Road authorities, water boards and contractors mow embankments where nobody should walk behind a machine. They need a tracked, remote-controlled slope mower that one person steers from safe ground. It works on wet, rough grass with hidden stones and stumps, in dust and rain, and is hosed down afterwards. It travels in a van and passes garden gates.

The maker is a small steel fabricator. Tooling for the whole machine may cost EUR 30,000, and a few fitters assemble it with hand tools.

| Need | Target or limit |
|---|---|
| Volume | 600 a year |
| Cutting width | 550 mm |
| Cutting height, set from the remote while working | 30 to 160 mm at least |
| Slope | 45 degrees up, down and across |
| Speed, also on that slope | at least 2.5 km/h |
| Length, width, height | at most 1,100, 1,050, 650 mm |
| Mass without fuel | at most 150 kg |
| Mean ground pressure on level turf | at most 10 kPa |
| Blade tip speed (mower safety rule) | at most 96.5 m/s |
| Thrown stones | held back on all sides; throw test |
| Radio range in clear sight | 200 m |
| Work away from mains power | 4 hours, with stops under 10 minutes |
| Lost signal, stop button or rollover | tracks hold, blade loses its power |
| Works cost | at most EUR 3,500 |

**Design reasoning**

## What a 45-degree bank asks

I plan for 132 kg. Straight up a 45 degree bank the weight pulls back with 132 x 9.81 x 0.707 = 916 N, or 458 N a track. A bought rubber track of 64 mm pitch on an eleven-tooth sprocket pulls at a radius of 112 mm. That is 51 Nm a side before the track's own drag.

Two other cases matter: a stalled track, and the deck driven against a stump.

## Petrol for the blade, electricity for the tracks

A battery machine loses on mass. The blade can take 4.4 kW; half of that for four hours is 8.8 kWh, some 60 kg of lithium cells. Even without engine, generator and starter batteries the mower passes 150 kg. Hydraulic track drives need pumps on the engine and hoses that follow its movement.

So a petrol engine turns the blade and belts a 28 V, 55 A generator. Two track motors at rated load draw 49 A; two 12 V, 18 Ah batteries cover the peaks.

Each motor gives 500 W at 2,130 rpm, which is 2.24 Nm. Through 30:1 spur gears at 92% that makes 62 Nm at 71 rpm, or 3.0 km/h. The driver's 40 A limit allows 100 Nm. A worm gear that holds the machine unpowered is under 50% efficient and leaves at most 34 Nm, too little for the bank. Spur gears run backward, so each motor carries a spring-applied brake.

## Deck between the tracks, drives above it

A deck ahead of the tracks would add its 700 mm to their 880 and break the length limit. It therefore hangs between them: 570 mm of deck in a 610 mm body, with 150 mm tracks outside. The price is that the tracks flatten grass beside the cut.

A sprocket at ground level would put its motor inside the deck. I raise the sprocket to 300 mm and the motor another 74. The motor's underside is then at 322 mm, while the deck's top plate rises to 286 at the highest cut.

## Tracks, wheels and tension

Two 170 mm idlers stand 640 mm apart with a 136 mm roller between. Each turns on two sealed 6204 bearings over a dead axle, bolted between the flanges of a 4 mm channel.

A stalled drive pulls with 100 / 0.112 = 893 N. With about 580 N of setting tension, the rear idler feels (893 + 580) x 1.52 = 2,240 N forward. In reverse the front idler feels more, (893 + 580) x 1.94 = 2,860 N rearward. That bends the axle's 20 mm seat to about 82 MPa. The gearbox shaft carries about 1,480 N at 37 mm beyond its shoulder: 36 MPa of bending and 33 of shear in 25 mm, before the keyway.

A spring tensioner would keep the tension by itself, but costs more pieces. I use a screw at each idler, which slides 35 mm in for fitting the track and 16 out for wear.

## Lifting a deck with its engine on it

An engine on the frame would need a belt that follows 130 mm of height change, and a separate blade spindle. I bolt the engine to the deck and let its crankshaft be the spindle. This choice serves the cost aim most.

The lift then carries about 38 kg. Front and rear cranks with 200 mm arms, joined by tie rods, keep the deck level. At the top the weight asks 74 Nm; two actuators on a lever of 72 mm need about 520 N each, and give 1,000. Their 85 mm stroke moves the cut from 20 to 180 mm.

If both tracks push the lowered deck against a stump, 1,790 N acts on 182 mm of arm. Less the deck's weight, each actuator must hold 1,900 N. In reverse the weight adds, and it is 2,280. The self-locking screw's 2,500 is too near: a blow or a stump to one side asks more. That load is to be worked out, and a stronger actuator or lower drive current chosen. At 2,280 N the 8 mm rod pin, which spans 50 mm between its levers, bends to about 360 MPa. Normalised C45 yields at 340, so the pin must be quenched and tempered, and tested.

## Blade and guards

At 3,600 rpm a 550 mm circle runs at 104 m/s, over the rule. The governor is set to 3,000 rpm: 86 m/s.

A rigid blade would pass every stone's blow to the crankshaft. Two wear-steel blades swing on a 6 mm bar instead. Each weighs about 0.22 kg and pulls some 4.4 kN; the bar's 299 mm2 beside the bolt sees 15 MPa of tension, but the pull lies some 13 mm below its middle and adds about 190 in bending. Fatigue at that hole is to be worked out before release. The skirts clear the circle by 7 mm, so knees brace them there. Chains close the front and a slit rubber flap the rear.

## Flat steel, and few castings

At 600 a year, press tools for the large panels would eat the tooling money. Frame, deck and levers are laser cut or sawn, bent where needed and welded, S355 where the frame and tracks load them. Side plates of 3 mm close a 2.5 mm channel to a box on each side, and ribs lead the track beam's twist into it. Lift pivots are reamed after welding, because heat moves them.

The 3,600 wheels a year justify two simple dies for gravity-cast A356, with 2 degrees of draft. The 1,200 sprockets are sand-cast ductile iron with their teeth cast on. Pins and axles are turned. Body and deck are powder coated, and the box floor has drains.

## Batteries, control and cables

The rear box holds batteries, potted motor drivers and one coated control board, with a fan in each side. The fuses sit beside the batteries. Stop button and tilt switch both open the circuit that feeds the contactor's coil, the relays and the fuel valve. Three deck cables hang in a loop 375 mm long between glands that are at most 290 apart.

## Build order and service

Wheels and drives go into the welded body, then the lift. The deck is built complete on the bench, brought up from below and hung on four pins. The tracks are levered on with the idlers slack. Electrics, rear cover and hood follow; pegs carry the hood while its screws are out.

A socket through the generator cover reaches the nuts that set belt tension. A new belt costs more work: blade bar and hub must come off before the belt cover.

## Against the brief

- **Volume:** the processes suit it and need no press tools; whether a few fitters can build almost three mowers a working day is to be checked.
- **Cutting width:** met, 550 mm.
- **Cutting height:** met, 20 to 180 mm.
- **Slope:** missed with the hood uphill, where I estimate tipping at 47 degrees with the deck low and 39 with it high. The controller ramps starts and stops, holds 1 km/h from 20 degrees and only backs down from 30. Across, or with the box uphill, I estimate 52 degrees or more. Before any mower is released, the rear idlers must move back, on longer tracks, until the mower reaches 52 hood uphill too, with the deck high, and the sprockets must rise until the flatter track still wraps two teeth of each. How far is to be worked out from the measured centre of gravity, and it costs some mass and harder turning. The model doesn't have these changes yet: it still shows the rear idlers further forward, the shorter tracks and beams, and the lower sprockets. Tipping, grip and the engine's oil supply at 45 degrees are to be tested. The engine's maker must first approve that angle, or another engine is needed.
- **Speed:** 3.0 km/h at rated load; on the bank to be tested at 146 kg, which asks 57 of the 62 Nm before the track's own drag, and missed hood uphill because of those limits. Once the idlers have moved, all but the ramps can be lifted, if the mower also stays down when its brakes close at full speed while it backs down the bank.
- **Size:** width and height met, 934 of 1,050 and 580 of 650; 964 long as drawn, or 983 with the deck at its lowest, where it swings forward. My tipping angles put the centre of gravity 306 mm up, so the idlers move back (tan 52 - tan 39) x 306 = 144 mm. Past the box that adds some 75, and tightening for wear 16 more: 1,074 of 1,100, to be checked once the centre of gravity is measured.
- **Mass:** planned at 132 kg. The stiffened frame may bring it to 141, and the longer tracks and beams to about 146, too near 150 to call met before the first machine is weighed.
- **Ground pressure:** met even at 146 kg, 1,432 N / (2 x 150 x 640 mm2) = 7.5 kPa of 10.
- **Tip speed:** met, 86 m/s of 96.5.
- **Thrown stones and radio range:** to be tested.
- **Four hours:** to be tested. Full charging takes over a third of the engine's 4.4 kW from the blade. The tank is drawn at about a litre, so refills are to be worked out.
- **Dust, rain and hosing:** not shown. The box's fan grilles are open; its fans and panel switches need a stated sealing grade, then a hose test.
- **Safe stop:** met in the circuit for stop button and rollover. A lost signal relies on the controller's program, which isn't shown yet and must be proven. The motor brakes' hold on the bank is to be tested, and so is the blade's run-down time, since it has no brake.
- **Cost:** neither works cost nor tooling is costed; both need quotes before release. The crankshaft as spindle, screw tensioners, flat steel and bought drives serve it.

Other weak spots: the deck does not float over bumps, and may sway about 3 mm across a bank. The tension screws push only the outer axle ends, so the fitter squares the wheels. Should an axle bolt loosen, a stall in reverse puts 1,910 N on the front tensioner's ear, 360 MPa, and bends it; hence the locking patches.

design.py (build123d, millimetres) builds the pieces and their assembly, and ends with product, the parts list, where each made piece names the folder of its shop programs. Its other words: bodies: what moves as one, the first standing still; joins: how the copies of a body hold; joints: a tree, each at 0 in the pose drawn; stops: copies that meet at the end of a range; loops: pins that close a linkage; couples: gears, screws, belts and cables; cables: drawn only; order: each copy with the way it comes from, and how far; show: about six seconds of the product at work; yearly: how many are made in a year; spec: the ratings, loads, sizes and flows of such a product; drives: what moves each axis; tools: tool points with their payload. Part 1 of 4:

FILE: design.py
"""Tracked radio-controlled slope mower, 550 mm cut. x to its right, y forward, z up."""
from math import acos, atan2, cos, degrees, dist, pi, radians, sin, sqrt, tan

from build123d import *


SIDES = (1, -1)  # right, left

# Sheet and plate
T_COVER, T_BOX, T_DECK, T_SIDE, T_BEAM, T_LEVER, T_RIB = 1.5, 1.5, 2.5, 3, 4, 6, 10
CLEAR = {3: 3.4, 4: 4.5, 5: 5.5, 6: 6.6, 8: 9, 10: 11}  # ISO 273 clearance holes
CLINCH_HOLE = {4: 5.4, 5: 6.4, 6: 8.7}
VENT_D, BOLT_FIT = 4, 10.2  # weld vents in closed tubes; close holes for M10

# Side plates
BODY_X, BODY_TOP, BODY_REAR, BODY_FRONT = 305, 580, -482, 455
BAY_X = BODY_X - T_SIDE
BOX_LOW, BOX_KNEE, PANEL_TOP_Y, BOX_FRONT = 334, 484, -371, -297
UNDERCUT_Y, UNDERCUT_Z = -349, 248
PLATE_FOOT, CHIN_Y, CHIN_Z = 138, 246, 286
RAIL_Z, RAIL_W, HOOD_REAR, HOOD_LIP = 576, 25, 64, 11
ARCH_Y, ARCH_R, ARCH_FROM, ARCH_TO = 10, 825, 5, 31
ARCH_Z = RAIL_Z - ARCH_R
REAR_WINDOW = [(-278, 549, 12), (-278, 425, 14), (-142, 483, 30), (-116, 549, 26)]
MIDDLE_WINDOW = [(-42, 548, 16), (-94, 447, 10), (-60, 403, 6), (5, 448, 200), (83, 459, 10), (83, 546, 26)]
LOW_WINDOW = [(88, 414, 8), (12, 409, 110), (-52, 349, 4), (88, 349, 12)]
FRONT_WINDOW = [(166, 531, 4), (155, 502, 24), (122, 494, 6), (122, 346, 6), (386, 346, 6), (392, 370, 20), (421, 381, 12), (421, 428, 20), (301, 501, 660)]
PLOUGH_HOLE, PLOUGH_D = (372, 310), 16.5
FAN_Y, FAN_Z, FAN_SIZE, FAN_DEPTH, FAN_PITCH = -394, 426, 80, 25, 71.5  # standard 80 mm fan
GRILLE_SLOTS, GRILLE_IN, GRILLE_OUT = 16, 18, 36
FAN_SCREWS = [(FAN_Y + a * FAN_PITCH / 2, FAN_Z + b * FAN_PITCH / 2) for a in SIDES for b in SIDES]
LEDGE_X, LEDGE_Z, LEDGE_H, LEDGE_REAR = 250, 342, 46, -55  # a channel, which the side plate closes to a box
LEDGE_LOW = LEDGE_Z - LEDGE_H
TABS_Y, TAB_L, TAB_PLAY = (103, 402), 22, 0.25  # the ledge's tabs in their slots
LEVER_GAP_X, LEVER_GAP_Y, LEDGE_DRAIN_Y = 279, (280, 376), (90, 345)
LEDGE_RIB_W, LEDGE_RIB_LOW = 10, 150
MEMBER_Y, MEMBER_Z, MEMBER_W, MEMBER_H = 405, LEDGE_Z - LEDGE_H / 2, 20, 40  # front cross member

# Hood
COVER_PLAY = 0.6  # each side, before coating
COVER_X = BAY_X - COVER_PLAY
RIB_X = COVER_X - T_SIDE
HOOD_INSET, HOOD_LOW, RIB_W, HOOD_BOLT_INSET = 1, 311, 22, 12
HOOD_FACE = BODY_FRONT - HOOD_INSET
HOOD_R = ARCH_R - HOOD_INSET
HOOD_BOLTS = [(ARCH_Y + (ARCH_R - HOOD_BOLT_INSET) * sin(radians(a)), ARCH_Z + (ARCH_R - HOOD_BOLT_INSET) * cos(radians(a))) for a in (6.4, 17.1, 27.8)] + [(441, 415), (441, 334)]
PEG_D, PEG_L, PEG_INSET, PEG_ANGLE, PEG_Z = 6, 8, 18, 11.5, 375  # the hood rests on these while its screws are out
HOOD_PEGS = [(ARCH_Y + (ARCH_R - PEG_INSET) * sin(radians(PEG_ANGLE)), ARCH_Z + (ARCH_R - PEG_INSET) * cos(radians(PEG_ANGLE))), (BODY_FRONT - PEG_INSET, PEG_Z)]
VENT_SLOT = [(84, -18, 11), (183, -18, 11), (183, 18, 11), (84, 18, 11)]  # vents: across, and forward along the arch
SIDE_VENTS = [(9.5, VENT_SLOT), (13.4, VENT_SLOT), (17.4, [(118, -20, 6), (182, -20, 11), (182, 20, 11), (90, 20, 3)]),
              (23.8, [(74, -40, 12), (176, -40, 14), (152, 40, 8), (74, 40, 12)])]
MIDDLE_VENTS = [(17.4, [(-84, -19, 8), (84, -19, 8), (58, 19, 5), (-58, 19, 5)]), (28.4, [(-104, 22, 2), (0, -34, 195), (104, 22, 2)])]
VENTS = MIDDLE_VENTS + [(angle, [(s * p[0], *p[1:]) for p in vent]) for angle, vent in SIDE_VENTS for s in SIDES]
MESH_X, MESH_FROM, MESH_TO, T_MESH = 198, 7, 30.8, 0.6
CLIP_X, CLIP_H, CLIP_ANGLES, RAIL_CLIPS_Y = 265, 6.5, (9, 18, 27), (-200, -110)  # cable clips under hood and rail
LAMP_PLUG_Y, LAMP_PLUG_L = -20, 41
LAMP_X, LAMP_Z, LAMP_W, LAMP_H, LAMP_STUD, LAMP_GLAND = 157, 373, 128, 76, 42, 7.5

# Control box
RECESS = 3
COVER_REAR, COVER_TOP = BODY_REAR + RECESS, BODY_TOP - RECESS
PANEL_SLOPE = atan2(BODY_TOP - BOX_KNEE, PANEL_TOP_Y - BODY_REAR)
COVER_KNEE = BOX_KNEE - RECESS * tan(pi / 4 - PANEL_SLOPE / 2)
PANEL_PITCH, PANEL_ROW = 84, 66
PANEL_X = [(k - 2.5) * PANEL_PITCH for k in range(6)]
PANEL_DEPTH = (20, 28, 34, 30, 30, 30)  # of the six devices
METER_CUT, ROCKER_CUT, POWER_D, BUTTON_D = (45.5, 26.5), (13, 30), 22, 19  # standard panel cut-outs
COVER_SCREW_X, COVER_SCREW_Z, LIP_SCREW_Z, LIP_LOW = (-265, 0, 265), 356, 562, 552
WALL_Y = BOX_FRONT - 3  # front face of the box wall
SHELF_Z, APRON_Y, APRON_LOW = 336, -345.5, 251
EDGE_BAR_W, EDGE_BAR_LOW, EDGE_BAR_L = 10, 152, 120  # ties the foot of each side plate to the apron
DRAIN_X, DRAIN_Y, DRAIN_D = 288, -464, 6
GROMMET_X, GROMMET_Z, GROMMET_D = 258, 524, 44
GLAND_X, GLAND_Z, GLAND_D, GLAND_THREAD, GLAND_FLATS, GLAND_PCD, DECK_CABLE_D = 100, 536, 25, 10, 29, 10, 6.5  # M25 x 1.5, for three cables
BATTERY_L, BATTERY_W, BATTERY_H, BATTERY_RAIL_H = 181, 77, 167, 14
T_PAD, PAD_GAP, PAD_W, PAD_L, SHORT_PAD_L, PAD_Z = 10, 7, 25, 350, 68, 400  # foam takes up the batteries' tolerance all three ways
BATTERY_X, BATTERY_Y = (BATTERY_L + PAD_GAP) / 2, WALL_Y - T_BOX - PAD_GAP - BATTERY_W / 2
POST_X, POST_Y, POST_H = 70, -26, 8  # battery posts; all studs and sockets are as high
STRAP_Y, STRAP_W, STRAP_BOLT_X, T_STRAP, STRAP_RIB = -338, 25, 199, 2, 14
STRAP_H = BATTERY_H + PAD_GAP
GEAR_ROW_Y, DRIVER_X, DRIVER_EAR = -427, 186, 82  # drivers and board
BOARD_L, BOARD_W, BOARD_R, BOARD_T, STANDOFF_D, STANDOFF_L = 170, 72, 3, 1.6, 4.2, 10
BOARD_Z = SHELF_Z - T_BOX + STANDOFF_L
BOARD_HOLES = [(a * (BOARD_L / 2 - 5), b * (BOARD_W / 2 - 5)) for a in (-1, 0, 1) for b in SIDES]
PLUGS = {"coil": (-68, 27), "meter": (-56, 27), "light switch": (-44, 27), "supply": (-24, 27), "tilt": (15, 27), "start": (32, 27), "stop": (50, 27), "receiver": (67, 27),
         "left driver": (-74, 0), "right driver": (74, 0), "left fan": (-68, -27), "right fan": (68, -27), "left actuator": (-50, -27), "right actuator": (50, -27),
         "engine": (-28, -27), "lamps": (28, -27)}  # on the board
CORNER_X, CORNER_Y, CORNER_EAR = 246, -346, 32  # tilt sensor on the right, contactor on the left
WALL_GEAR_X, WALL_GEAR_Z, WALL_GEAR_EAR = 236, 448, 36  # receiver on the right, fuses on the left
ANTENNA_X, ANTENNA_Z, ANTENNA_REACH = 205, 490, 30  # upright in the open bay, a quarter wave from the wall

# Running gear
TRACK_X, TRACK_W, LINKS = 392, 150, 32
LUG_H, LUG_X, CARCASS, CARCASS_EDGE = 18, 43, 18, 11
HORN_H, HORN_GAP, POCKET_DEPTH, FIRST_HORN_Y = 28, 28, 9, 338
LUG_TOP = [(-25, -9), (-15, -9), (-10, -3), (10, -3), (15, -9), (25, -9), (25, 0), (17, 0), (13, 6), (6, 6), (5, 16), (-5, 16), (-6, 6), (-13, 6), (-17, 0), (-25, 0)]
PATH_Z = LUG_H + CARCASS
BEAM_Y, BEAM_W, BEAM_TOP, BEAM_LOW, BEAM_END, WEB_END = 30, 132, 160, 84, 358, 319
BEAM_X = BODY_X + BEAM_W
IDLER_R, ROLLER_R, AXLE_SPAN, SLACKEN, TIGHTEN = 85, 68, 320, 35, 16
IDLER_Z, ROLLER_Z = PATH_Z + IDLER_R, PATH_Z + ROLLER_R
WHEEL_SLOT_W, IDLER_SLOT_FROM, ROLLER_SLOT_L = 36, 192, 146
RIM_W, RIM_T, WEB_T, HUB_R, HUB_IN, HUB_OUT, LIP_R = 24, 9, 8, 31, -25, 28, 20
BEARING_BORE, BEARING_OD, BEARING_W, BEARING_RING = 20, 47, 14, 28.6  # 6204-2RS
BEARING_AT, BEARING_SEAT = (-22, 8), BEARING_OD - 0.02  # N7: tight in warm aluminium
CIRCLIP_D, CIRCLIP_W, CIRCLIP_T = 49.5, 1.85, 1.75  # DIN 472 47 x 1.75
AXLE_D, AXLE_IN, AXLE_OUT, AXLE_TAP = 25, BODY_X + T_BEAM - TRACK_X, BEAM_X - T_BEAM - TRACK_X, 22
AXLE_LEAD = 1  # chamfers that lead axle and spacer into the beam
SPACER_BORE, SPACER_D, T_SHIM = BEARING_BORE + 0.2, 27, 0.5  # none, one or two shims fill the beam as bent
BEARING_SPACER_L, AXLE_SPACER_L = BEARING_AT[1] - BEARING_AT[0] - BEARING_W, AXLE_OUT - BEARING_AT[1] - BEARING_W - T_SHIM
TENSION_X, EAR_AT, EAR_HOLE, TENSION_LUG_AT, TENSION_LUG, TENSION_SCREW_L, TENSION_WASHER = 16, 43, 10.5, 110, 30, 120, 2
FRONT_GUSSET_Y, REAR_GUSSETS_Y = 224, (-42, -258)
LEDGE_RIBS_Y = (FRONT_GUSSET_Y, REAR_GUSSETS_Y[0])
SPROCKET_Y, SPROCKET_Z, ROOT_R, TIP_R, TEETH, SPOKES = -168, 300, 97, 104, 11, 3
SPROCKET_HUB_R, SPROCKET_HUB, SPROCKET_RECESS_D, SPROCKET_FLOOR = 27, 17, 34, 10
SPROCKET_HUB_IN = 37
SPROCKET_RIM, SPOKE_T, SPOKE_W, TOOTH_T, CAST_DRAFT = (77, 89), 9, 44, 17, 2
OUTPUT_D, KEY_W, KEY_H, KEY_L, KEY_SEAT, KEY_TOP = 25, 8, 7, 45, 4, 15.8  # DIN 6885 key 8 x 7
MOTOR_UP, MOTOR_R, GEAR_FLANGE = 74, 52, 6
GEAR_BOSS, GEAR_CASE, GEAR_WALL = 8, 40, 3
FIRST_STAGE, SECOND_STAGE = (5, 25), (7.5, 45)  # pitch radii of the spur stages
GEAR_BOLTS = [(a * u, v) for u, v in ((62, 44), (45, -58)) for a in SIDES]

# Deck lift
FRONT_PIVOT_Y, REAR_PIVOT_Y, PIVOT_Z = 322, 70, 324
ARM_L, ARM_DROP = 200, 18
TUBE_R, TUBE_LEAN, TUBE_D, TUBE_WALL, TUBE_L = 132, 34, 22, 2, 583
PUSH_R, PUSH_LEAN, TIE_R = 86, 17, 55
CUT_NOW = 140
ACTUATOR_SHUT, STROKE = 205, 85  # between its limit switches: cut heights of 20 to 180
PIN_D, PIN_HEAD_D, PIN_HEAD_T, PIN_PLAY = 16, 24, 4, 0.04
PIN_PILOT_D, PIN_PILOT_L, PIN_RELIEF, PIN_TIP = 11, 5.5, 3.15, 21  # fitted shank and M10 end, as on a DIN 609 bolt
PIN_SOCKET, PIN_SOCKET_L, PIN_TAP = 8, 6, 16
BUSH_D, BUSH_FLANGE_D, BUSH_FLANGE_T = 20, 24, 2
BOSS_D, BOSS_WALL, BOSS_L = 25, 3.5, 8  # on the inner face of each crank's two eyes
EYE_L = T_LEVER + BOSS_L
LIFT_GAP, T_LIFT_SHIM = 2, 1.5  # between weldments; shims of 0.5 to 3.5 fill it as welded
PIVOT_PAD = (36, 24)
ACTUATOR_X, TAIL_Y, TAIL_Z, EYE_W, EYE_PLAY = 274, 74.5, 378, 20, 0.5
PIVOT_PAD_X, OUTER_LEVER_X = LEDGE_X - T_LEVER, ACTUATOR_X + EYE_W / 2 + EYE_PLAY  # inner faces
INNER_LEVER_X = PIVOT_PAD_X - LIFT_GAP - BUSH_FLANGE_T - T_LEVER
BOSS_X = INNER_LEVER_X - BOSS_L
DECK_LUG_X = BOSS_X - BUSH_FLANGE_T - LIFT_GAP - T_LEVER
ROD_SPACER_BORE, ROD_SPACER_D = 8.4, 14
FORK_W, FORK_SLOT, FORK_L = 16, 32, 48  # DIN 71752 G8 x 32
CLEVIS_D, CLEVIS_PLAY, E_CLIP_D, E_CLIP_T = 8, 0.5, 6, 0.7  # DIN 6799 6

# Deck, engine and blade
DECK_X, DECK_TOP, DECK_REAR, DECK_FRONT, SKIRT_H, DECK_BACK_H = 285, 245, -322, 372, 110, 36
DECK_UNDER = DECK_TOP - T_DECK
LIP_L, DECK_RIB, DECK_RIB_L, DECK_RIB_Y = 22, 20, 560, (-290, 165)
KNEE_X, KNEE_LOW, KNEE_Y = 140, 155, 35  # brace the skirts where the blades pass closest
FLAP_X, FLAP_TOP, FLAP_LOW, T_FLAP, FLAP_SECTION = 280, 241, 122, 4, 110
FLAP_BOLT_X, FLAP_BOLT_Z, STRIP_X, STRIP_H = [50 * k for k in range(-5, 6)], 226, 269, 24
CHAIN_X, CHAIN_Y, CHAIN_Z = [25 * (k - 10.5) for k in range(22)], 358, 229
CHAIN_WIRE, CHAIN_PITCH, CHAIN_INSIDE, CHAIN_LINKS, CHAIN_ROD_D = 3.5, 23, 9, 4, 8
CHAIN_ROD_L, CHAIN_ROD_THREAD = 2 * (DECK_X + 13), 16
SPINDLE_Y, CUT_D, SEAT_R, PILOT_D, ENGINE_PCD = 20, 550, 22, 64, 203
ENGINE_Z = DECK_TOP + T_SIDE
EXHAUST, STUB_D, STUB_Z = (130, 215), 20, 266  # the silencer's outlet, which points down
PIPE_D, PIPE_WALL, PIPE_BEND, PIPE_Z, PIPE_DROP, PIPE_REACH, PIPE_BOLT = 28, 1.5, 56, 282, 98, 101, 30
PIPE_BOLTS = [(EXHAUST[0] + s * PIPE_BOLT, EXHAUST[1]) for s in SIDES]
ENGINE_BOLTS = [(ENGINE_PCD / 2 * cos(radians(a)), ENGINE_PCD / 2 * sin(radians(a))) for a in (90, 210, 330)]
CRANK_D, CRANK_KEY, CRANK_KEY_L, CRANK_KEY_TOP, CRANK_SHOULDER, CRANK_END = 22.2, 4.76, 57, 13.4, 240, 168  # shaft 7/8 x 3 5/32 in, key 3/16 in
CRANK_BORE = CRANK_D + 0.03
THRUST_BORE, T_THRUST = CRANK_D + 0.1, 4  # steel, between the crankshaft's narrow shoulder and the aluminium pulley
UNF_D, UNF_PITCH, CENTRE_BOLT_L = 9.525, 1.058, 31.75  # 3/8-24 UNF
BELT_Z, PULLEY_R, GENERATOR_PULLEY_R, PULLEY_L, PULLEY_RIM = 226, 57, 35, 20, 16
GROOVE_W, GROOVE_DEPTH, GROOVE_ANGLE, BELT_H = 9.7, 11, 38, 8  # SPZ
GENERATOR_Y, GENERATOR_R, GENERATOR_EAR, GENERATOR_SLIDE, GENERATOR_H = -200, 64, 80, 30, 118
GENERATOR_STUDS = {"plus": (-18, 12, 4), "minus": (-48, -12, 4)}  # x, y, radius
TRAY_X, TRAY_REAR, TRAY_FRONT, TRAY_H, TRAY_FLANGE = 110, -278, 140, 42, 24  # belt cover
TRAY_BOLTS = [(s * (TRAY_X + 12.5), y) for y in (-245, -160, 110) for s in SIDES]
GUARD_REAR, GUARD_FRONT, GUARD_H, GUARD_GLAND, T_GUARD, SOCKET_SLOT_W = -272, -140, 165, (-20, -245), 1, 22  # generator cover
BLADE_PIVOT, BLADE_W, T_BLADE, BLADE_DROP, BLADE_KNEES, BEVEL_FROM, BEVEL, BEVEL_LAND = 140, 50, 4, 12, (34, 64), 74, 30, 0.4
BLADE_TIP = round(sqrt((CUT_D / 2) ** 2 - (BLADE_W / 2) ** 2)) - BLADE_PIVOT
BLADE_PLAY, BLADE_BUSH_D, BLADE_BUSH_FLANGE = 0.4, 20, (32, 3)
BAR_END_R, T_LOCK = 30, 2.5  # wedge-lock washers
BAR_Z = CUT_NOW + BLADE_DROP + T_BLADE + BLADE_PLAY
HUB_D, HUB_FLANGE_D, HUB_FLANGE_T, HUB_PCD = 40, 78, 10, 58
PULLEY_Z = CRANK_SHOULDER - T_THRUST - PULLEY_L
HUB_L = PULLEY_Z - BAR_Z - T_LEVER
HUB_BOLTS = [(HUB_PCD / 2 * cos(radians(a)), HUB_PCD / 2 * sin(radians(a))) for a in (45, 135, 225, 315)]


# ---- Plane geometry ----

def polar(r, angle, about=(0, 0)):
    return about[0] + r * cos(radians(angle)), about[1] + r * sin(radians(angle))


def heading(a, b):
    return degrees(atan2(b[1] - a[1], b[0] - a[0]))


def turn_at(a, b, c):
    """Degrees by which the way a-b-c turns left at b."""
    return (heading(b, c) - heading(a, b) + 180) % 360 - 180


def closed(arcs):
    """A face from corners (point,) and arcs (start, middle, end), with straight lines between."""
    edges = []
    for here, after in zip(arcs, arcs[1:] + arcs[:1]):
        if len(here) == 3:
            edges.append(Edge.make_three_point_arc(*here))
        if dist(here[-1], after[0]) > 1e-6:
            edges.append(Edge.make_line(here[-1], after[0]))
    face = Face(Wire(edges))
    return face if face.normal_at().Z > 0 else -face


def outline(points):
    """A polygon; a third number rounds that corner."""
    arcs = []
    for a, b, c in zip(points[-1:] + points[:-1], points, points[1:] + points[:1]):
        if len(b) == 2:
            arcs.append((b,))
            continue
        turn, way = turn_at(a, b, c), heading(a, b)
        left = 90 if turn > 0 else -90
        start = polar(-b[2] * tan(radians(abs(turn) / 2)), way, b)
        centre = polar(b[2], way + left, start)
        arcs.append((start, polar(b[2], way - left + turn / 2, centre), polar(b[2], way - left + turn, centre)))
    return closed(arcs)


def beside(points, gap):
    """An open line, moved to its left by gap."""
    ways = [heading(a, b) for a, b in zip(points, points[1:])]
    turns = [0] + [turn_at(*points[k:k + 3]) for k in range(len(points) - 2)] + [0]
    return [polar(gap / cos(radians(t / 2)), w + 90 + t / 2, p) for p, w, t in zip(points, ways[:1] + ways, turns)]


def strip(points, t):
    """The section of a bent sheet that lies left of the line. Inside radii are t, or a point's third number."""
    near, far = [p[:2] for p in points], beside(points, t)
    for k in range(1, len(points) - 1):
        r, left = points[k][2] if len(points[k]) == 3 else t, turn_at(*points[k - 1:k + 2]) > 0
        near[k], far[k] = (*near[k], r + t * left), (*far[k], r + t * (not left))
    return outline(near + far[::-1])


def normals(circles):
    """For each circle (u, v, r), anticlockwise: the outward direction of the tangent that leaves it for the next."""
    return [heading(a, b) - degrees(acos((a[2] - b[2]) / dist(a[:2], b[:2]))) for a, b in zip(circles, circles[1:] + circles[:1])]


def wrap(circles):
    """The face inside a string laid anticlockwise round circles (u, v, r); it passes inside those with a negative r."""
    out, arcs = normals(circles), []
    for c, start, end in zip(circles, out[-1:] + out[:-1], out):
        sweep = (end - start) % 360 - (360 if c[2] < 0 else 0)
        arcs.append(tuple(polar(c[2], start + sweep * k / 2, c) for k in range(3)))
    return closed(arcs)


def arch(inset, rear):
    """The hood's arch from its rear end to the front edge, inset from the side plate's outline: start, rounded apex, front corner."""
    r, centre = ARCH_R - inset, (ARCH_Y, ARCH_Z)
    on_tangent = lambda angle, y: (y, ARCH_Z + (r - (y - ARCH_Y) * sin(radians(angle))) / cos(radians(angle)))
    apex = polar(r / cos(radians(ARCH_TO - ARCH_FROM) / 2), 90 - (ARCH_FROM + ARCH_TO) / 2, centre)
    return on_tangent(ARCH_FROM, rear), (*apex, r), on_tangent(ARCH_TO, BODY_FRONT - inset)


# ---- Places worked out from the sizes ----

ARM = polar(ARM_L, 180 + ARM_DROP)
TUBE_AT, PUSH_AT, TIE_AT = polar(TUBE_R, 90 - TUBE_LEAN), polar(PUSH_R, 90 - PUSH_LEAN), polar(TIE_R, 90 - PUSH_LEAN)
PIVOTS_Y = (FRONT_PIVOT_Y, REAR_PIVOT_Y)
DECK_PIN_Z = PIVOT_Z + ARM[1]
TIE_X, TIE_L = INNER_LEVER_X + T_LEVER / 2, 180
TAIL_HALF = EYE_W / 2 + EYE_PLAY + T_BEAM
FORK_GRIP, TAIL_GRIP, ROD_GRIP = [grip + CLEVIS_PLAY for grip in (FORK_W, 2 * TAIL_HALF, OUTER_LEVER_X + T_LEVER - INNER_LEVER_X)]
ROD_EYE = (FRONT_PIVOT_Y + PUSH_AT[0], PIVOT_Z + PUSH_AT[1])
ACTUATOR_L, ACTUATOR_TILT = dist((TAIL_Y, TAIL_Z), ROD_EYE), heading((TAIL_Y, TAIL_Z), ROD_EYE)
STAGE_1, STAGE_2 = sum(FIRST_STAGE), sum(SECOND_STAGE)
COUNTER_AT = polar(STAGE_2, 90 - degrees(acos((STAGE_2 ** 2 + MOTOR_UP ** 2 - STAGE_1 ** 2) / (2 * STAGE_2 * MOTOR_UP))))
PANEL = Plane((0, *polar(PANEL_ROW, degrees(PANEL_SLOPE), (COVER_REAR, COVER_KNEE))), x_dir=(1, 0, 0), z_dir=(0, -sin(PANEL_SLOPE), cos(PANEL_SLOPE)))

TRACK_WHEELS = [(BEAM_Y + AXLE_SPAN, IDLER_Z, IDLER_R), (SPROCKET_Y, SPROCKET_Z, ROOT_R), (BEAM_Y - AXLE_SPAN, IDLER_Z, IDLER_R)]
TRACK_NORMALS = normals(TRACK_WHEELS)
TRACK_INSIDE = wrap(TRACK_WHEELS).outer_wire().length
CORD = (LINKS * ROOT_R - TEETH * TRACK_INSIDE / (2 * pi)) / (TEETH - LINKS)  # depth of the cords, where links and teeth have one pitch
TRACK_PITCH = 2 * pi * (ROOT_R + CORD) / TEETH


def on_track(links):
    """Point (y, z) of the track's inner face and its outward direction, so many links anticlockwise from the first horn."""
    s = (FIRST_HORN_Y - TRACK_WHEELS[0][0] + links * TRACK_PITCH) % (LINKS * TRACK_PITCH)
    for k, wheel in enumerate(TRACK_WHEELS):
        start, end, after = TRACK_NORMALS[k - 1], TRACK_NORMALS[k], TRACK_WHEELS[(k + 1) % 3]
        arc = radians((end - start) % 360) * (wheel[2] + CORD)
        if s <= arc:
            angle = start + degrees(s / (wheel[2] + CORD))
            return polar(wheel[2], angle, wheel), angle
        run = dist(polar(wheel[2], end, wheel), polar(after[2], end, after))
        if s - arc <= run:
            return polar(s - arc, end + 90, polar(wheel[2], end, wheel)), end
        s -= arc + run


TOOTH_PHASE = next(angle for point, angle in map(on_track, [k + 0.5 for k in range(LINKS)]) if abs(dist(point, (SPROCKET_Y, SPROCKET_Z)) - ROOT_R) < 1e-6)
SPOKE_PHASE = 50


def crank_turn(length):
    """Degrees by which the cranks turn about +x when the actuators have that length."""
    pivot, tail = (FRONT_PIVOT_Y, PIVOT_Z), (TAIL_Y, TAIL_Z)
    base = dist(pivot, tail)
    return heading(pivot, tail) - degrees(acos((base ** 2 + PUSH_R ** 2 - length ** 2) / (2 * base * PUSH_R))) - (90 - PUSH_LEAN)


def vent_plane(angle):
    """The plane that touches the hood at that angle of its arch; its y runs forward."""
    return Plane((0, *polar(HOOD_R, 90 - angle, (ARCH_Y, ARCH_Z))), x_dir=(1, 0, 0), z_dir=(0, sin(radians(angle)), cos(radians(angle))))


def holes(d, places):
    """A sketch of round holes."""
    return Sketch([Pos(*p) * Face(Wire.make_circle(d / 2)) for p in places])


def plate(face, t, cuts=()):
    """A flat piece on z = 0, less the sketches in cuts."""
    with BuildPart() as part:
        extrude(face, t, dir=(0, 0, 1))
        for cut in cuts:
            extrude(cut, t, dir=(0, 0, 1), mode=Mode.SUBTRACT)
    return part.part


def turned(profile):
    """A piece turned about z from its half section (r, z)."""
    with BuildPart() as part:
        revolve(Plane.XZ * outline(profile), Axis.Z)
    return part.part


def sleeve(bore, d, length, edge=0.4, rim=0.4):
    """Half section of a plain sleeve, chamfered by edge in the bore and by rim outside."""
    r, R = bore / 2, d / 2
    return [(r + edge, 0), (R - rim, 0), (R, rim), (R, length - rim), (R - rim, length), (r + edge, length), (r, length - edge), (r, edge)]


UP = (Align.CENTER, Align.CENTER, Align.MIN)
DOWN = (Align.CENTER, Align.CENTER, Align.MAX)


# ---- Body ----

def make_right_side_plate():
    hood_start, apex, nose = arch(0, HOOD_REAR)
    fold, notch = RAIL_Z - 2 * T_SIDE, RAIL_Z - 3 * T_SIDE
    edge = [(BODY_REAR, BOX_LOW, 3), (UNDERCUT_Y, UNDERCUT_Z, 14), (UNDERCUT_Y, PLATE_FOOT, 14), (CHIN_Y, PLATE_FOOT, 5), (CHIN_Y, CHIN_Z, 40),
            (BODY_FRONT, CHIN_Z, 26), (*nose, 5), apex, hood_start,
            (HOOD_REAR, notch, 1.4), (HOOD_REAR - T_SIDE, notch, 1.4), (HOOD_REAR - T_SIDE, fold),
            (BOX_FRONT + T_SIDE, fold), (BOX_FRONT + T_SIDE, notch, 1.4), (BOX_FRONT, notch, 1.4),  # bend reliefs
            (BOX_FRONT, BODY_TOP, 6), (PANEL_TOP_Y, BODY_TOP, 3), (BODY_REAR, BOX_KNEE, 3)]
    with BuildPart() as side:
        with BuildSketch(Plane.YZ.offset(BAY_X)):
            add(outline(edge))
            for window in (REAR_WINDOW, MIDDLE_WINDOW, LOW_WINDOW, FRONT_WINDOW):
                add(outline(window), mode=Mode.SUBTRACT)
            with Locations((FAN_Y, FAN_Z)):
                Circle(1.75, mode=Mode.SUBTRACT)
                with PolarLocations(0, GRILLE_SLOTS):
                    add(wrap([(GRILLE_IN, 0, 1.6), (GRILLE_OUT, 0, 4)]), mode=Mode.SUBTRACT)
            with Locations((SPROCKET_Y, SPROCKET_Z)):
                add(holes(2 * MOTOR_R + 1, [(0, MOTOR_UP)]), mode=Mode.SUBTRACT)
                add(holes(CLEAR[8], GEAR_BOLTS), mode=Mode.SUBTRACT)
            add(holes(CLEAR[4], FAN_SCREWS), mode=Mode.SUBTRACT)
            add(holes(CLEAR[6], HOOD_BOLTS), mode=Mode.SUBTRACT)
            add(holes(PIN_D, [(y, PIVOT_Z) for y in PIVOTS_Y]), mode=Mode.SUBTRACT)
            add(holes(PLOUGH_D, [PLOUGH_HOLE]), mode=Mode.SUBTRACT)
            with Locations(*[(y, LEDGE_Z - T_DECK / 2) for y in TABS_Y]):
                Rectangle(TAB_L + 2 * TAB_PLAY, T_DECK + 2 * TAB_PLAY, mode=Mode.SUBTRACT)
        extrude(amount=T_SIDE)
        rail = strip([(BODY_X, notch), (BODY_X, RAIL_Z), (BODY_X - RAIL_W, RAIL_Z)], T_SIDE)
        extrude(Plane.XZ.offset(T_SIDE - HOOD_REAR) * rail, HOOD_REAR - BOX_FRONT - 2 * T_SIDE, dir=(0, -1, 0))
    return side.part


def make_left_side_plate():
    return mirror(make_right_side_plate(), Plane.YZ)


def make_track_beam():
    """A channel, open below; x = 0 lies on the side plate."""
    nose = BEAM_TOP - 2 * T_BEAM - 1 - BEAM_LOW
    with BuildPart() as beam:
        extrude(Plane.XZ * strip([(BEAM_W, BEAM_LOW), (BEAM_W, BEAM_TOP), (0, BEAM_TOP), (0, BEAM_LOW)], T_BEAM), BEAM_END, both=True)
        with BuildSketch(Plane.YZ):
            with Locations((0, BEAM_LOW + nose / 2)):
                SlotOverall(2 * BEAM_END, nose)
            with Locations((0, BEAM_TOP)):
                Rectangle(2 * WEB_END, nose)
            with Locations(*[(s * (AXLE_SPAN + (TIGHTEN - SLACKEN) / 2), IDLER_Z) for s in SIDES]):
                SlotCenterToCenter(TIGHTEN + SLACKEN, CLEAR[10], mode=Mode.SUBTRACT)
            add(holes(CLEAR[10], [(0, ROLLER_Z)]), mode=Mode.SUBTRACT)
        extrude(amount=BEAM_W, mode=Mode.INTERSECT)
        with BuildSketch(Plane.XY.offset(BEAM_TOP)):
            with Locations((TRACK_X - BODY_X, 0)):
                SlotOverall(ROLLER_SLOT_L, WHEEL_SLOT_W, rotation=90)
                with Locations((0, BEAM_END), (0, -BEAM_END)):
                    SlotOverall(2 * (BEAM_END - IDLER_SLOT_FROM), WHEEL_SLOT_W, rotation=90)
        extrude(amount=-T_BEAM, mode=Mode.SUBTRACT)
    return beam.part


def make_front_gusset():
    top = LEDGE_Z - BEAM_TOP
    return plate(outline([(0, 0), (78, 0), (78, 4), (7, 62, 110), (7, top, 3), (0, top)]), T_RIB)


def make_rear_gusset():
    return plate(outline([(0, 0), (54, 0), (54, 4), (6, 160, 2), (0, 160)]), T_BEAM)


def make_tension_lug():
    h = TENSION_LUG / 2
    return plate(outline([(0, -h), (2 * h, -h, 3), (2 * h, h, 3), (0, h)]), T_LEVER, [holes(CLEAR[10], [(TENSION_X, 0)])])


def make_right_ledge():
    """Carries the twist of the track beam to the front member, over whose end its flanges lap."""
    nose, lap_x = MEMBER_Y - MEMBER_W / 2, LEDGE_X + 2 * T_DECK + 1
    with BuildPart() as ledge:
        section = strip([(BAY_X, LEDGE_Z), (LEDGE_X, LEDGE_Z), (LEDGE_X, LEDGE_LOW), (BAY_X, LEDGE_LOW)], T_DECK)
        extrude(Plane.XZ.offset(-LEDGE_REAR) * section, nose - LEDGE_REAR, dir=(0, 1, 0))
        for z in (LEDGE_LOW, LEDGE_Z - T_DECK):
            extrude(Plane.XY.offset(z) * outline([(lap_x, nose), (BAY_X, nose), (BAY_X, nose + MEMBER_W), (lap_x, nose + MEMBER_W, 3)]), T_DECK)
        with BuildSketch(Plane.XY.offset(LEDGE_Z)):
            with Locations(*[(BAY_X, y) for y in TABS_Y]):
                Rectangle(2 * (T_SIDE - 0.5), TAB_L)
        extrude(amount=-T_DECK)
        rear, front = LEVER_GAP_Y
        extrude(Plane.XY.offset(LEDGE_Z - T_DECK) * outline([(LEVER_GAP_X, rear, 8), (BAY_X, rear), (BAY_X, front), (LEVER_GAP_X, front, 8)]), T_DECK, mode=Mode.SUBTRACT)
        with BuildSketch(Plane.XY.offset(LEDGE_LOW)):
            with Locations(*[(BAY_X, y) for y in LEDGE_RIBS_Y]):
                Rectangle(2 * (LEDGE_RIB_W + 3), T_RIB + 2 * TAB_PLAY)
            add(holes(DRAIN_D, [((LEDGE_X + BAY_X) / 2, y) for y in LEDGE_DRAIN_Y]))
        extrude(amount=T_DECK, mode=Mode.SUBTRACT)
        extrude(Plane.YZ.offset(LEDGE_X) * holes(PIN_PILOT_D, [(y, PIVOT_Z) for y in PIVOTS_Y]), T_DECK, mode=Mode.SUBTRACT)
    return ledge.part


def make_left_ledge():
    return mirror(make_right_ledge(), Plane.YZ)


def make_ledge_rib():
    """A bulkhead in the ledge, with a leg down the side plate behind a gusset; x = 0 lies on the side plate."""
    web, low, top, corner = BAY_X - LEDGE_X - T_DECK, LEDGE_LOW + T_DECK + TAB_PLAY, LEDGE_Z - T_DECK - TAB_PLAY, 4
    return plate(outline([(0, LEDGE_RIB_LOW), (LEDGE_RIB_W, LEDGE_RIB_LOW, 6), (LEDGE_RIB_W, low, 2.5), (web - corner, low), (web, low + corner),
                          (web, top - corner), (web - corner, top), (0, top)]), T_RIB)


def make_pivot_pad():
    return plate(oblong(*PIVOT_PAD, 5), T_LEVER, [holes(PIN_PILOT_D, [(0, 0)])])


def make_actuator_lug():
    foot = LEDGE_Z - TAIL_Z
    return plate(outline([(-46, foot), (12, foot), (12, 12, 11), (-7, 12, 11), (-46, foot + 4)]), T_BEAM, [holes(8.4, [(0, 0)])])


def box_tube(w, h, wall, length):
    with BuildPart() as tube:
        with BuildSketch(Plane.YZ):
            RectangleRounded(w, h, 2 * wall)
            RectangleRounded(w - 2 * wall, h - 2 * wall, wall, mode=Mode.SUBTRACT)
        extrude(amount=length / 2, both=True)
        Cylinder(VENT_D / 2, h, align=DOWN, mode=Mode.SUBTRACT)
    return tube.part


def make_front_member():
    return box_tube(MEMBER_W, MEMBER_H, T_COVER, 2 * BAY_X)


def make_rear_apron():
    return plate(outline([(-BAY_X, APRON_LOW), (BAY_X, APRON_LOW), (BAY_X, SHELF_Z - T_BOX), (-BAY_X, SHELF_Z - T_BOX)]), T_DECK)


def make_edge_bar():
    with BuildPart() as bar:
        Box(EDGE_BAR_L, T_LEVER, EDGE_BAR_W)
    return bar.part


SHELF_M4 = [(s * DRIVER_X + a * DRIVER_EAR, GEAR_ROW_Y) for s in SIDES for a in SIDES] + [(s * CORNER_X, CORNER_Y + a * CORNER_EAR) for s in SIDES for a in SIDES]
WALL_M4 = [(s * WALL_GEAR_X + a * WALL_GEAR_EAR, WALL_GEAR_Z) for s in SIDES for a in SIDES]
STANDOFFS = [(x, GEAR_ROW_Y + y) for x, y in BOARD_HOLES]


def make_box_shell():
    """Floor and front wall of the control box, with a lip for the cover's screws."""
    rear, under = COVER_REAR + T_COVER, SHELF_Z - T_BOX
    with BuildPart() as shell:
        extrude(Plane.YZ * strip([(rear, COVER_SCREW_Z + 12), (rear, under), (WALL_Y, under), (WALL_Y, COVER_TOP - 4)], T_BOX), BAY_X, both=True)
        extrude(Plane.XZ.offset(-rear) * holes(CLINCH_HOLE[5], [(x, COVER_SCREW_Z) for x in COVER_SCREW_X]), T_BOX, dir=(0, 1, 0), mode=Mode.SUBTRACT)
        with BuildSketch(Plane.XY.offset(SHELF_Z)):
            add(holes(CLINCH_HOLE[4], SHELF_M4))
            add(holes(CLINCH_HOLE[6], [(s * STRAP_BOLT_X, STRAP_Y) for s in SIDES]))
            add(holes(STANDOFF_D, STANDOFFS))
            add(holes(DRAIN_D, [(s * DRAIN_X, DRAIN_Y) for s in SIDES]))
        extrude(amount=-T_BOX, mode=Mode.SUBTRACT)
        with BuildSketch(Plane.XZ.offset(-WALL_Y)):
            add(holes(CLINCH_HOLE[5], [(x, LIP_SCREW_Z) for x in COVER_SCREW_X]))
            add(holes(CLINCH_HOLE[4], WALL_M4))
            add(holes(GROMMET_D, [(s * GROMMET_X, GROMMET_Z) for s in SIDES]))
            add(holes(GLAND_D + 0.4, [(GLAND_X, GLAND_Z)]))
            add(holes(6.5, [(ANTENNA_X, ANTENNA_Z)]))
        extrude(amount=T_BOX, mode=Mode.SUBTRACT)
    return shell.part


def make_rear_cover():
    lip, ridge = WALL_Y + T_COVER, COVER_REAR + (COVER_TOP - COVER_KNEE) / tan(PANEL_SLOPE)
    with BuildPart() as cover:
        section = strip([(lip, LIP_LOW), (lip, COVER_TOP), (ridge, COVER_TOP), (COVER_REAR, COVER_KNEE), (COVER_REAR, BOX_LOW + 1)], T_COVER)
        extrude(Plane.YZ * section, COVER_X, both=True)
        for y, z in ((COVER_REAR, COVER_SCREW_Z), (WALL_Y, LIP_SCREW_Z)):
            extrude(Plane.XZ.offset(-y) * holes(6, [(x, z) for x in COVER_SCREW_X]), T_COVER, dir=(0, 1, 0), mode=Mode.SUBTRACT)
        with BuildSketch(PANEL):
            for x, cut in zip(PANEL_X, (METER_CUT, ROCKER_CUT)):
                with Locations((x, 0)):
                    Rectangle(*cut)
            add(holes(POWER_D + 0.3, [(PANEL_X[2], 0)]))
            add(holes(BUTTON_D + 0.3, [(x, 0) for x in PANEL_X[3:]]))
        extrude(amount=-T_COVER, mode=Mode.SUBTRACT)
    return cover.part


def make_hood():
    start, apex, nose = arch(HOOD_INSET, HOOD_REAR)
    with BuildPart() as hood:
        section = strip([(HOOD_FACE, HOOD_LOW), nose, (*apex[:2], HOOD_R - T_COVER), start, (HOOD_REAR, start[1] - HOOD_LIP)], T_COVER)
        extrude(Plane.YZ * section, COVER_X, both=True)
        for angle, vent in VENTS:
            extrude(vent_plane(angle) * outline(vent), 5, both=True, mode=Mode.SUBTRACT)
        with BuildSketch(Plane.XZ.offset(-HOOD_FACE)):
            with Locations((LAMP_X, LAMP_Z), (-LAMP_X, LAMP_Z)):
                Circle(LAMP_GLAND + 0.5)
                add(holes(CLEAR[5], [(LAMP_STUD, 0), (-LAMP_STUD, 0)]))
        extrude(amount=T_COVER, mode=Mode.SUBTRACT)
    return hood.part


def make_hood_rib():
    under = HOOD_INSET + T_COVER
    (start, apex, nose), (start_in, apex_in, nose_in) = arch(under, HOOD_REAR + 6), arch(under + RIB_W, HOOD_REAR + 6)
    edge = [start, apex, (*nose, 4), (nose[0], HOOD_LOW + 4), (nose_in[0], HOOD_LOW + 4, 3), (*nose_in, 8), apex_in, (*start_in, 3)]
    notches = [wrap([(*peg, PEG_D / 2 + 0.3), (*polar(30, 225, peg), PEG_D)]) for peg in HOOD_PEGS]  # slanted, so that the hood's weight seats it
    return plate(outline(edge), T_SIDE, [holes(CLINCH_HOLE[6], HOOD_BOLTS), *notches])


def make_battery_strap():
    leg = BATTERY_X + BATTERY_L / 2
    half = [(STRAP_BOLT_X + 11, 0), (leg, 0), (leg, STRAP_H)]
    with BuildPart() as strap:
        extrude(Plane.XZ * strip([(-x, z) for x, z in half] + half[::-1], T_STRAP), STRAP_W / 2, both=True)
        edge = STRAP_W / 2 + 2 * T_STRAP + 1
        extrude(Plane.YZ * strip([(-edge, STRAP_H + STRAP_RIB), (-edge, STRAP_H), (edge, STRAP_H), (edge, STRAP_H + STRAP_RIB)], T_STRAP), leg - 20, both=True)
        extrude(holes(CLEAR[6], [(s * STRAP_BOLT_X, 0) for s in SIDES]), T_STRAP, mode=Mode.SUBTRACT)
    return strap.part


def make_battery_rail():
    return plate(outline([(-BATTERY_L, 0), (BATTERY_L, 0), (BATTERY_L, BATTERY_RAIL_H, 3), (-BATTERY_L, BATTERY_RAIL_H, 3)]), T_BOX)


PAD_EDGE, SHORT_PAD_EDGE = [[(a * length / 2, b * PAD_W / 2, 2) for a, b in ((1, -1), (1, 1), (-1, 1), (-1, -1))] for length in (PAD_L, SHORT_PAD_L)]


def make_battery_pad():
    return plate(outline(PAD_EDGE), T_PAD)


def make_battery_spacer():
    return plate(outline(SHORT_PAD_EDGE), T_PAD)


def make_control_board():
    with BuildPart() as board:
        with BuildSketch():
            RectangleRounded(BOARD_L, BOARD_W, BOARD_R)
            add(holes(3.2, BOARD_HOLES), mode=Mode.SUBTRACT)
        extrude(amount=BOARD_T)
    return board.part


# ---- Running gear: z is the axle, outward, from the middle of the track ----

def wheel_flank(r, end):
    """One cast flank of a wheel from hub to rim, on the side where the hub ends at z = end."""
    s, lean = (1 if end > 0 else -1), tan(radians(CAST_DRAFT))
    return [(HUB_R - abs(end) * lean, end), (HUB_R, s * WEB_T / 2, 5), (r - RIM_T - 1, s * WEB_T / 2, 3.5), (r - RIM_T, s * RIM_W / 2, 1.5)]


def wheel(r):
    bore, groove = BEARING_SEAT / 2, BEARING_AT[1] + BEARING_W
    inside = [(bore + 1, HUB_OUT), (bore, HUB_OUT - 1), (bore, groove + CIRCLIP_W), (CIRCLIP_D / 2, groove + CIRCLIP_W), (CIRCLIP_D / 2, groove), (bore, groove),
              (bore, BEARING_AT[0]), (LIP_R, BEARING_AT[0]), (LIP_R, HUB_IN)]
    tread = [(r - 2, -RIM_W / 2), (r, 2 - RIM_W / 2), (r, RIM_W / 2 - 2), (r - 2, RIM_W / 2)]
    return turned(inside + wheel_flank(r, HUB_IN) + tread + wheel_flank(r, HUB_OUT)[::-1])


def make_idler():
    return wheel(IDLER_R)


def make_roller():
    return wheel(ROLLER_R)


def make_axle():
    seat, end = BEARING_BORE / 2 + 0.005, AXLE_OUT - 1
    with BuildPart() as axle:
        add(turned([(0, AXLE_IN), (AXLE_D / 2 - AXLE_LEAD, AXLE_IN), (AXLE_D / 2, AXLE_IN + AXLE_LEAD), (AXLE_D / 2, BEARING_AT[0]), (seat, BEARING_AT[0]),
                    (seat, end - 1.5), (seat - 0.8, end), (0, end)]))
        for face in (Plane.XY.offset(end), Plane((0, 0, AXLE_IN), z_dir=(0, 0, -1))):
            with Locations(face):
                Cylinder(5, AXLE_TAP, align=DOWN, mode=Mode.SUBTRACT)  # M10
                Cylinder(4.25, AXLE_TAP + 5, align=DOWN, mode=Mode.SUBTRACT)
    return axle.part


def make_bearing_spacer():
    return turned(sleeve(SPACER_BORE, SPACER_D, BEARING_SPACER_L))


def make_axle_spacer():
    return turned(sleeve(SPACER_BORE, SPACER_D, AXLE_SPACER_L, rim=AXLE_LEAD))


def make_tensioner():
    """Lies under the axle's bolt; its ear, at +x, carries the tension screw."""
    with BuildPart() as tensioner:
        extrude(Plane.XZ * strip([(-22, 0), (EAR_AT, 0), (EAR_AT, TENSION_X + 12)], T_BEAM), 18, both=True)
        with BuildSketch():
            with Locations((EAR_AT / 2 - 10, 0)):
                Rectangle(EAR_AT + 24, 24)
            RectangleRounded(30, 36, 2)
            Circle(CLEAR[10] / 2, mode=Mode.SUBTRACT)
        extrude(amount=2 * TENSION_X, mode=Mode.INTERSECT)
        extrude(Plane.YZ.offset(EAR_AT) * holes(EAR_HOLE, [(0, TENSION_X)]), -T_BEAM, mode=Mode.SUBTRACT)
    return tensioner.part


def drafted(face, h, angle):
    """A face on z = 0, drawn h up and down, its walls leaning in by the angle."""
    prism = Solid.extrude(face, (0, 0, h))
    half = prism.draft([f for f in prism.faces() if abs(f.normal_at().Z) < 0.5], Plane.XY, angle)
    return half.fuse(half.mirror(Plane.XY))


def sprocket_blank(stock=0):
    """The sprocket as cast, parted at z = 0, with stock on the ends of its hub."""
    lean, (rim_in, rim_out) = tan(radians(CAST_DRAFT)), SPROCKET_RIM
    half = lambda end: [(0, end + stock), (SPROCKET_HUB_R - (end + stock) * lean, end + stock), (SPROCKET_HUB_R, SPOKE_T / 2, 5), (rim_in - 1, SPOKE_T / 2, 3),
                        (rim_in, RIM_W / 2, 1.5), (rim_out - 1, RIM_W / 2, 1.5), (rim_out + 1, TOOTH_T / 2, 2.5), (ROOT_R - TOOTH_T / 2 * lean, TOOTH_T / 2)]
    tooth = outline([(rim_out + 4, -15), (TIP_R, -8, 3), (TIP_R, 8, 3), (rim_out + 4, 15)])
    with BuildSketch() as window:
        Circle(rim_in - 5)
        Circle(SPROCKET_HUB_R + 11, mode=Mode.SUBTRACT)
        with PolarLocations(0, SPOKES, SPOKE_PHASE):
            Rectangle(ROOT_R, SPOKE_W, align=(Align.MIN, Align.CENTER), mode=Mode.SUBTRACT)
        fillet(window.vertices(), 11)
    with BuildPart() as blank:
        revolve(Plane.XZ * outline([(p[0], -p[1], *p[2:]) for p in half(SPROCKET_HUB_IN)] + [(ROOT_R, 0)] + half(SPROCKET_HUB)[::-1]), Axis.Z)
        with PolarLocations(0, TEETH, TOOTH_PHASE):
            add(drafted(tooth, TOOTH_T / 2, CAST_DRAFT))
        with PolarLocations(0, SPOKES):
            add(drafted(window.faces()[0], SPOKE_T / 2 + 1, -CAST_DRAFT), mode=Mode.SUBTRACT)
    return blank.part


def keyway(width, to, length):
    """A broached keyway along z, toward +x."""
    with BuildPart(mode=Mode.PRIVATE) as way:
        Box(to, width, 2 * length, align=(Align.MIN, Align.CENTER, Align.CENTER))
    return way.part


def make_sprocket_cap():
    return plate(holes(SPROCKET_RECESS_D - 2, [(0, 0)]), T_LEVER, [holes(8.4, [(0, 0)])])


def make_sprocket():
    r = OUTPUT_D / 2
    with BuildPart() as sprocket:
        add(sprocket_blank())
        add(turned([(0, -SPROCKET_HUB_IN), (r + 0.8, -SPROCKET_HUB_IN), (r, 0.8 - SPROCKET_HUB_IN), (r, SPROCKET_FLOOR), (SPROCKET_RECESS_D / 2, SPROCKET_FLOOR),
                    (SPROCKET_RECESS_D / 2, SPROCKET_HUB), (0, SPROCKET_HUB)]), mode=Mode.SUBTRACT)
        add(keyway(KEY_W, KEY_TOP, SPROCKET_HUB_IN), mode=Mode.SUBTRACT)
    return sprocket.part


# ---- Deck lift: levers lie in (y, z) about their pivot ----

INNER_CORNER = (-32, 27, -15)


def make_outer_lever():
    hollow = polar(37, 180 - TUBE_LEAN, polar(TUBE_R - 18, 90 - TUBE_LEAN))
    edge = wrap([(0, 0, 18), (*TUBE_AT, 17), (*hollow, -20), (*PUSH_AT, 13)])
    return plate(edge, T_LEVER, [holes(BUSH_D, [(0, 0)]), holes(TUBE_D + 0.3, [TUBE_AT]), holes(8.4, [PUSH_AT])])


def make_front_crank():
    edge = wrap([(*ARM, 15), (0, 0, 20), (*TUBE_AT, 17), (*PUSH_AT, 13), INNER_CORNER])
    return plate(edge, T_LEVER, [holes(BUSH_D, [(0, 0), ARM]), holes(TUBE_D + 0.3, [TUBE_AT]), holes(8.4, [PUSH_AT, TIE_AT])])


def make_rear_crank():
    edge = wrap([(*ARM, 15), (0, 0, 20), (*TIE_AT, 13), INNER_CORNER])
    return plate(edge, T_LEVER, [holes(BUSH_D, [(0, 0), ARM]), holes(8.4, [TIE_AT])])

def make_crank_boss():
    """Lengthens a crank's eye, so that its bush holds the deck sideways on a bank."""
    with BuildPart() as boss:
        with BuildSketch(Plane.YZ):
            Circle(BOSS_D / 2)
            Circle(BUSH_D / 2, mode=Mode.SUBTRACT)
        extrude(amount=BOSS_L / 2, both=True)
    return boss.part


def make_cross_tube():
    with BuildPart() as tube:
        with BuildSketch(Plane.YZ):
            Circle(TUBE_D / 2)
            Circle(TUBE_D / 2 - TUBE_WALL, mode=Mode.SUBTRACT)
        extrude(amount=TUBE_L / 2, both=True)
    return tube.part


JOURNAL_L, JOURNAL_R, PIN_PILOT_R = EYE_L + BUSH_FLANGE_T + 2 * LIFT_GAP, (PIN_D - PIN_PLAY) / 2, (PIN_PILOT_D - 0.03) / 2
PIVOT_PIN_L = BODY_X + 0.5 - LEDGE_X - T_DECK  # it seats on the ledge's web, with its head just clear of the side plate
PIN_HEAD = [(JOURNAL_R, 0), (PIN_HEAD_D / 2, 0), (PIN_HEAD_D / 2, PIN_HEAD_T - 0.8), (PIN_HEAD_D / 2 - 0.8, PIN_HEAD_T), (0, PIN_HEAD_T)]


def make_deck_pin():
    """The journal at both ends of each crank: its shank fits a reamed hole, and its M10 end draws its shoulder tight."""
    shoulder, tip = -JOURNAL_L, -JOURNAL_L - PIN_TIP
    neck = shoulder - PIN_PILOT_L
    with BuildPart() as pin:
        add(turned([(0, tip), (4, tip), (5, tip + 1), (5, neck - PIN_RELIEF), (3.9, neck - PIN_RELIEF), (3.9, neck), (5, neck), (PIN_PILOT_R, neck + 0.8),
                    (PIN_PILOT_R, shoulder), (JOURNAL_R - 0.4, shoulder), (JOURNAL_R, shoulder + 0.4), *PIN_HEAD]))
        with Locations((0, 0, PIN_HEAD_T)):
            Cylinder(PIN_SOCKET / 2, PIN_SOCKET_L + 1, align=DOWN, mode=Mode.SUBTRACT)
            Cone(0, PIN_SOCKET / 2 + 0.7, PIN_SOCKET / 2 + 0.7, align=DOWN, mode=Mode.SUBTRACT)
        with BuildSketch(Plane.XY.offset(PIN_HEAD_T)):
            RegularPolygon(PIN_SOCKET / 2 + 0.02, 6, major_radius=False)
        extrude(amount=-PIN_SOCKET_L, mode=Mode.SUBTRACT)
    return pin.part


def make_pivot_pin():
    """Passes the side plate, and is the nut of the crank's journal."""
    with BuildPart() as pin:
        add(turned([(0, -PIVOT_PIN_L), (JOURNAL_R - 0.4, -PIVOT_PIN_L), (JOURNAL_R, 0.4 - PIVOT_PIN_L), *PIN_HEAD]))
        with Locations((0, 0, -PIVOT_PIN_L)):
            Cylinder(5, PIN_TAP, align=UP, mode=Mode.SUBTRACT)  # M10
            Cylinder(4.25, PIN_TAP + 5, align=UP, mode=Mode.SUBTRACT)
    return pin.part


INNER_SPACER_L = ACTUATOR_X - EYE_W / 2 - EYE_PLAY - INNER_LEVER_X - T_LEVER


def make_inner_rod_spacer():
    return turned(sleeve(ROD_SPACER_BORE, ROD_SPACER_D, INNER_SPACER_L))


# ---- Deck ----

def make_deck():
    fold, low = 2 * T_DECK, DECK_TOP - SKIRT_H
    with BuildPart() as deck:
        extrude(Plane.XZ.offset(-DECK_REAR - fold - 2) * strip([(DECK_X, low), (DECK_X, DECK_TOP), (-DECK_X, DECK_TOP), (-DECK_X, low)], T_DECK),
                DECK_FRONT - DECK_REAR - 2 * fold - 2, dir=(0, 1, 0))
        lengthwise = strip([(DECK_FRONT + LIP_L, DECK_TOP - LIP_L), (DECK_FRONT, DECK_TOP), (DECK_REAR, DECK_TOP), (DECK_REAR, DECK_TOP - DECK_BACK_H)], T_DECK)
        extrude(Plane.YZ * lengthwise, DECK_X - fold - 2, both=True)
        cheek = outline([(DECK_FRONT - 20, low), (DECK_FRONT + 6, low, 6), (DECK_FRONT + 6, DECK_TOP - fold - 2, 2), (DECK_FRONT - 20, DECK_TOP - fold - 2)])
        for x in (-DECK_X, DECK_X - T_DECK):
            extrude(Plane.YZ.offset(x) * cheek, T_DECK)
        extrude(Plane.YZ * holes(CHAIN_ROD_D + 0.4, [(CHAIN_Y, CHAIN_Z)]), DECK_X, both=True, mode=Mode.SUBTRACT)
        extrude(Plane.XZ.offset(-DECK_REAR) * holes(CLINCH_HOLE[6], FLAP_HOLES), T_DECK, dir=(0, 1, 0), mode=Mode.SUBTRACT)
        with BuildSketch(Plane.XY.offset(DECK_TOP)):
            with Locations((0, SPINDLE_Y)):
                Circle(PILOT_D / 2 + 1)
                add(holes(CLEAR[8], ENGINE_BOLTS))
            with Locations((0, GENERATOR_Y)):
                Circle(GENERATOR_PULLEY_R + 2)
                with Locations((GENERATOR_EAR, 0), (-GENERATOR_EAR, 0)):
                    SlotCenterToCenter(GENERATOR_SLIDE, CLEAR[8], rotation=90)
            add(holes(CLEAR[6], TRAY_BOLTS))
            add(holes(PIPE_D + 6, [EXHAUST]))
            add(holes(CLINCH_HOLE[6], PIPE_BOLTS))
        extrude(amount=-T_DECK, mode=Mode.SUBTRACT)
    return deck.part


def make_deck_rib():
    return box_tube(DECK_RIB, DECK_RIB, T_COVER, DECK_RIB_L)


def make_deck_lug():
    foot = DECK_TOP - DECK_PIN_Z
    return plate(outline([(-32, foot), (32, foot), (32, foot + 4), (13, 14, 14), (-13, 14, 14), (-32, foot + 4)]), T_LEVER, [holes(PIN_PILOT_D, [(0, 0)])])


def make_skirt_knee():
    skirt = DECK_X - T_DECK
    return plate(outline([(KNEE_X, DECK_UNDER), (KNEE_X, DECK_UNDER - 10, 4), (skirt - 42, DECK_UNDER - 28, 50), (skirt - 12, KNEE_LOW, 4), (skirt, KNEE_LOW),
                          (skirt, DECK_UNDER - 4), (skirt - 4, DECK_UNDER)]), T_DECK)


def make_tail_pipe():
    """Leads the exhaust down through the deck and forward to the chains. Its mouth stands clear round the silencer's stub, and draws cool air in."""
    with BuildPart() as pipe:
        with BuildLine(Plane.YZ):
            FilletPolyline((0, 0), (0, -PIPE_DROP), (PIPE_REACH, -PIPE_DROP), radius=PIPE_BEND)
        with BuildSketch():
            Circle(PIPE_D / 2)
            Circle(PIPE_D / 2 - PIPE_WALL, mode=Mode.SUBTRACT)
        sweep()
    return pipe.part


def make_pipe_flange():
    edge = wrap([(PIPE_BOLT, 0, 9), (0, 0, PIPE_D / 2 + 7), (-PIPE_BOLT, 0, 9), (0, 0, PIPE_D / 2 + 7)])
    return plate(edge, T_COVER, [holes(PIPE_D + 0.3, [(0, 0)]), holes(CLEAR[6], [(s * PIPE_BOLT, 0) for s in SIDES])])


def make_engine_seat():
    return plate(wrap([(*p, SEAT_R) for p in ENGINE_BOLTS]), T_SIDE, [holes(PILOT_D + 0.4, [(0, 0)]), holes(CLEAR[8], ENGINE_BOLTS)])


def make_chain_comb():
    """Spaces the strands, and sets the width between the skirts."""
    with BuildPart() as part:
        with BuildSketch() as comb:
            Rectangle(2 * (DECK_X - T_DECK), 26, align=(Align.CENTER, Align.MAX))
            chamfer(comb.vertices().group_by(Axis.Y)[-1], T_DECK)
            with Locations(*[(x, -26) for x in CHAIN_X]):
                SlotOverall(42, CHAIN_WIRE + 1.5, rotation=90, mode=Mode.SUBTRACT)
        extrude(amount=T_DECK)
    return part.part


def make_chain_rod():
    with BuildPart() as rod:
        extrude(Plane.YZ * holes(CHAIN_ROD_D, [(0, 0)]), CHAIN_ROD_L / 2, both=True)  # M8 at both ends
        chamfer(rod.edges().filter_by(GeomType.CIRCLE), 1)
    return rod.part


def make_belt_cover():
    fold, edge = 2 * T_COVER, TRAY_X + TRAY_FLANGE
    with BuildPart() as tray:
        hat = strip([(-edge, TRAY_H - T_COVER), (-TRAY_X, TRAY_H - T_COVER), (-TRAY_X, 0), (TRAY_X, 0), (TRAY_X, TRAY_H - T_COVER), (edge, TRAY_H - T_COVER)], T_COVER)
        extrude(Plane.XZ.offset(-TRAY_REAR - fold - 1) * hat, TRAY_FRONT - TRAY_REAR - 2 * fold - 2, dir=(0, 1, 0))
        ends = strip([(TRAY_REAR, TRAY_H - 0.5), (TRAY_REAR, 0), (TRAY_FRONT, 0), (TRAY_FRONT, TRAY_H - 0.5)], T_COVER)
        extrude(Plane.YZ * ends, TRAY_X - fold - 1, both=True)
        extrude(holes(HUB_D + 6, [(0, SPINDLE_Y)]), T_COVER, mode=Mode.SUBTRACT)
        extrude(holes(CLINCH_HOLE[6], TRAY_BOLTS), TRAY_H, mode=Mode.SUBTRACT)
    return tray.part
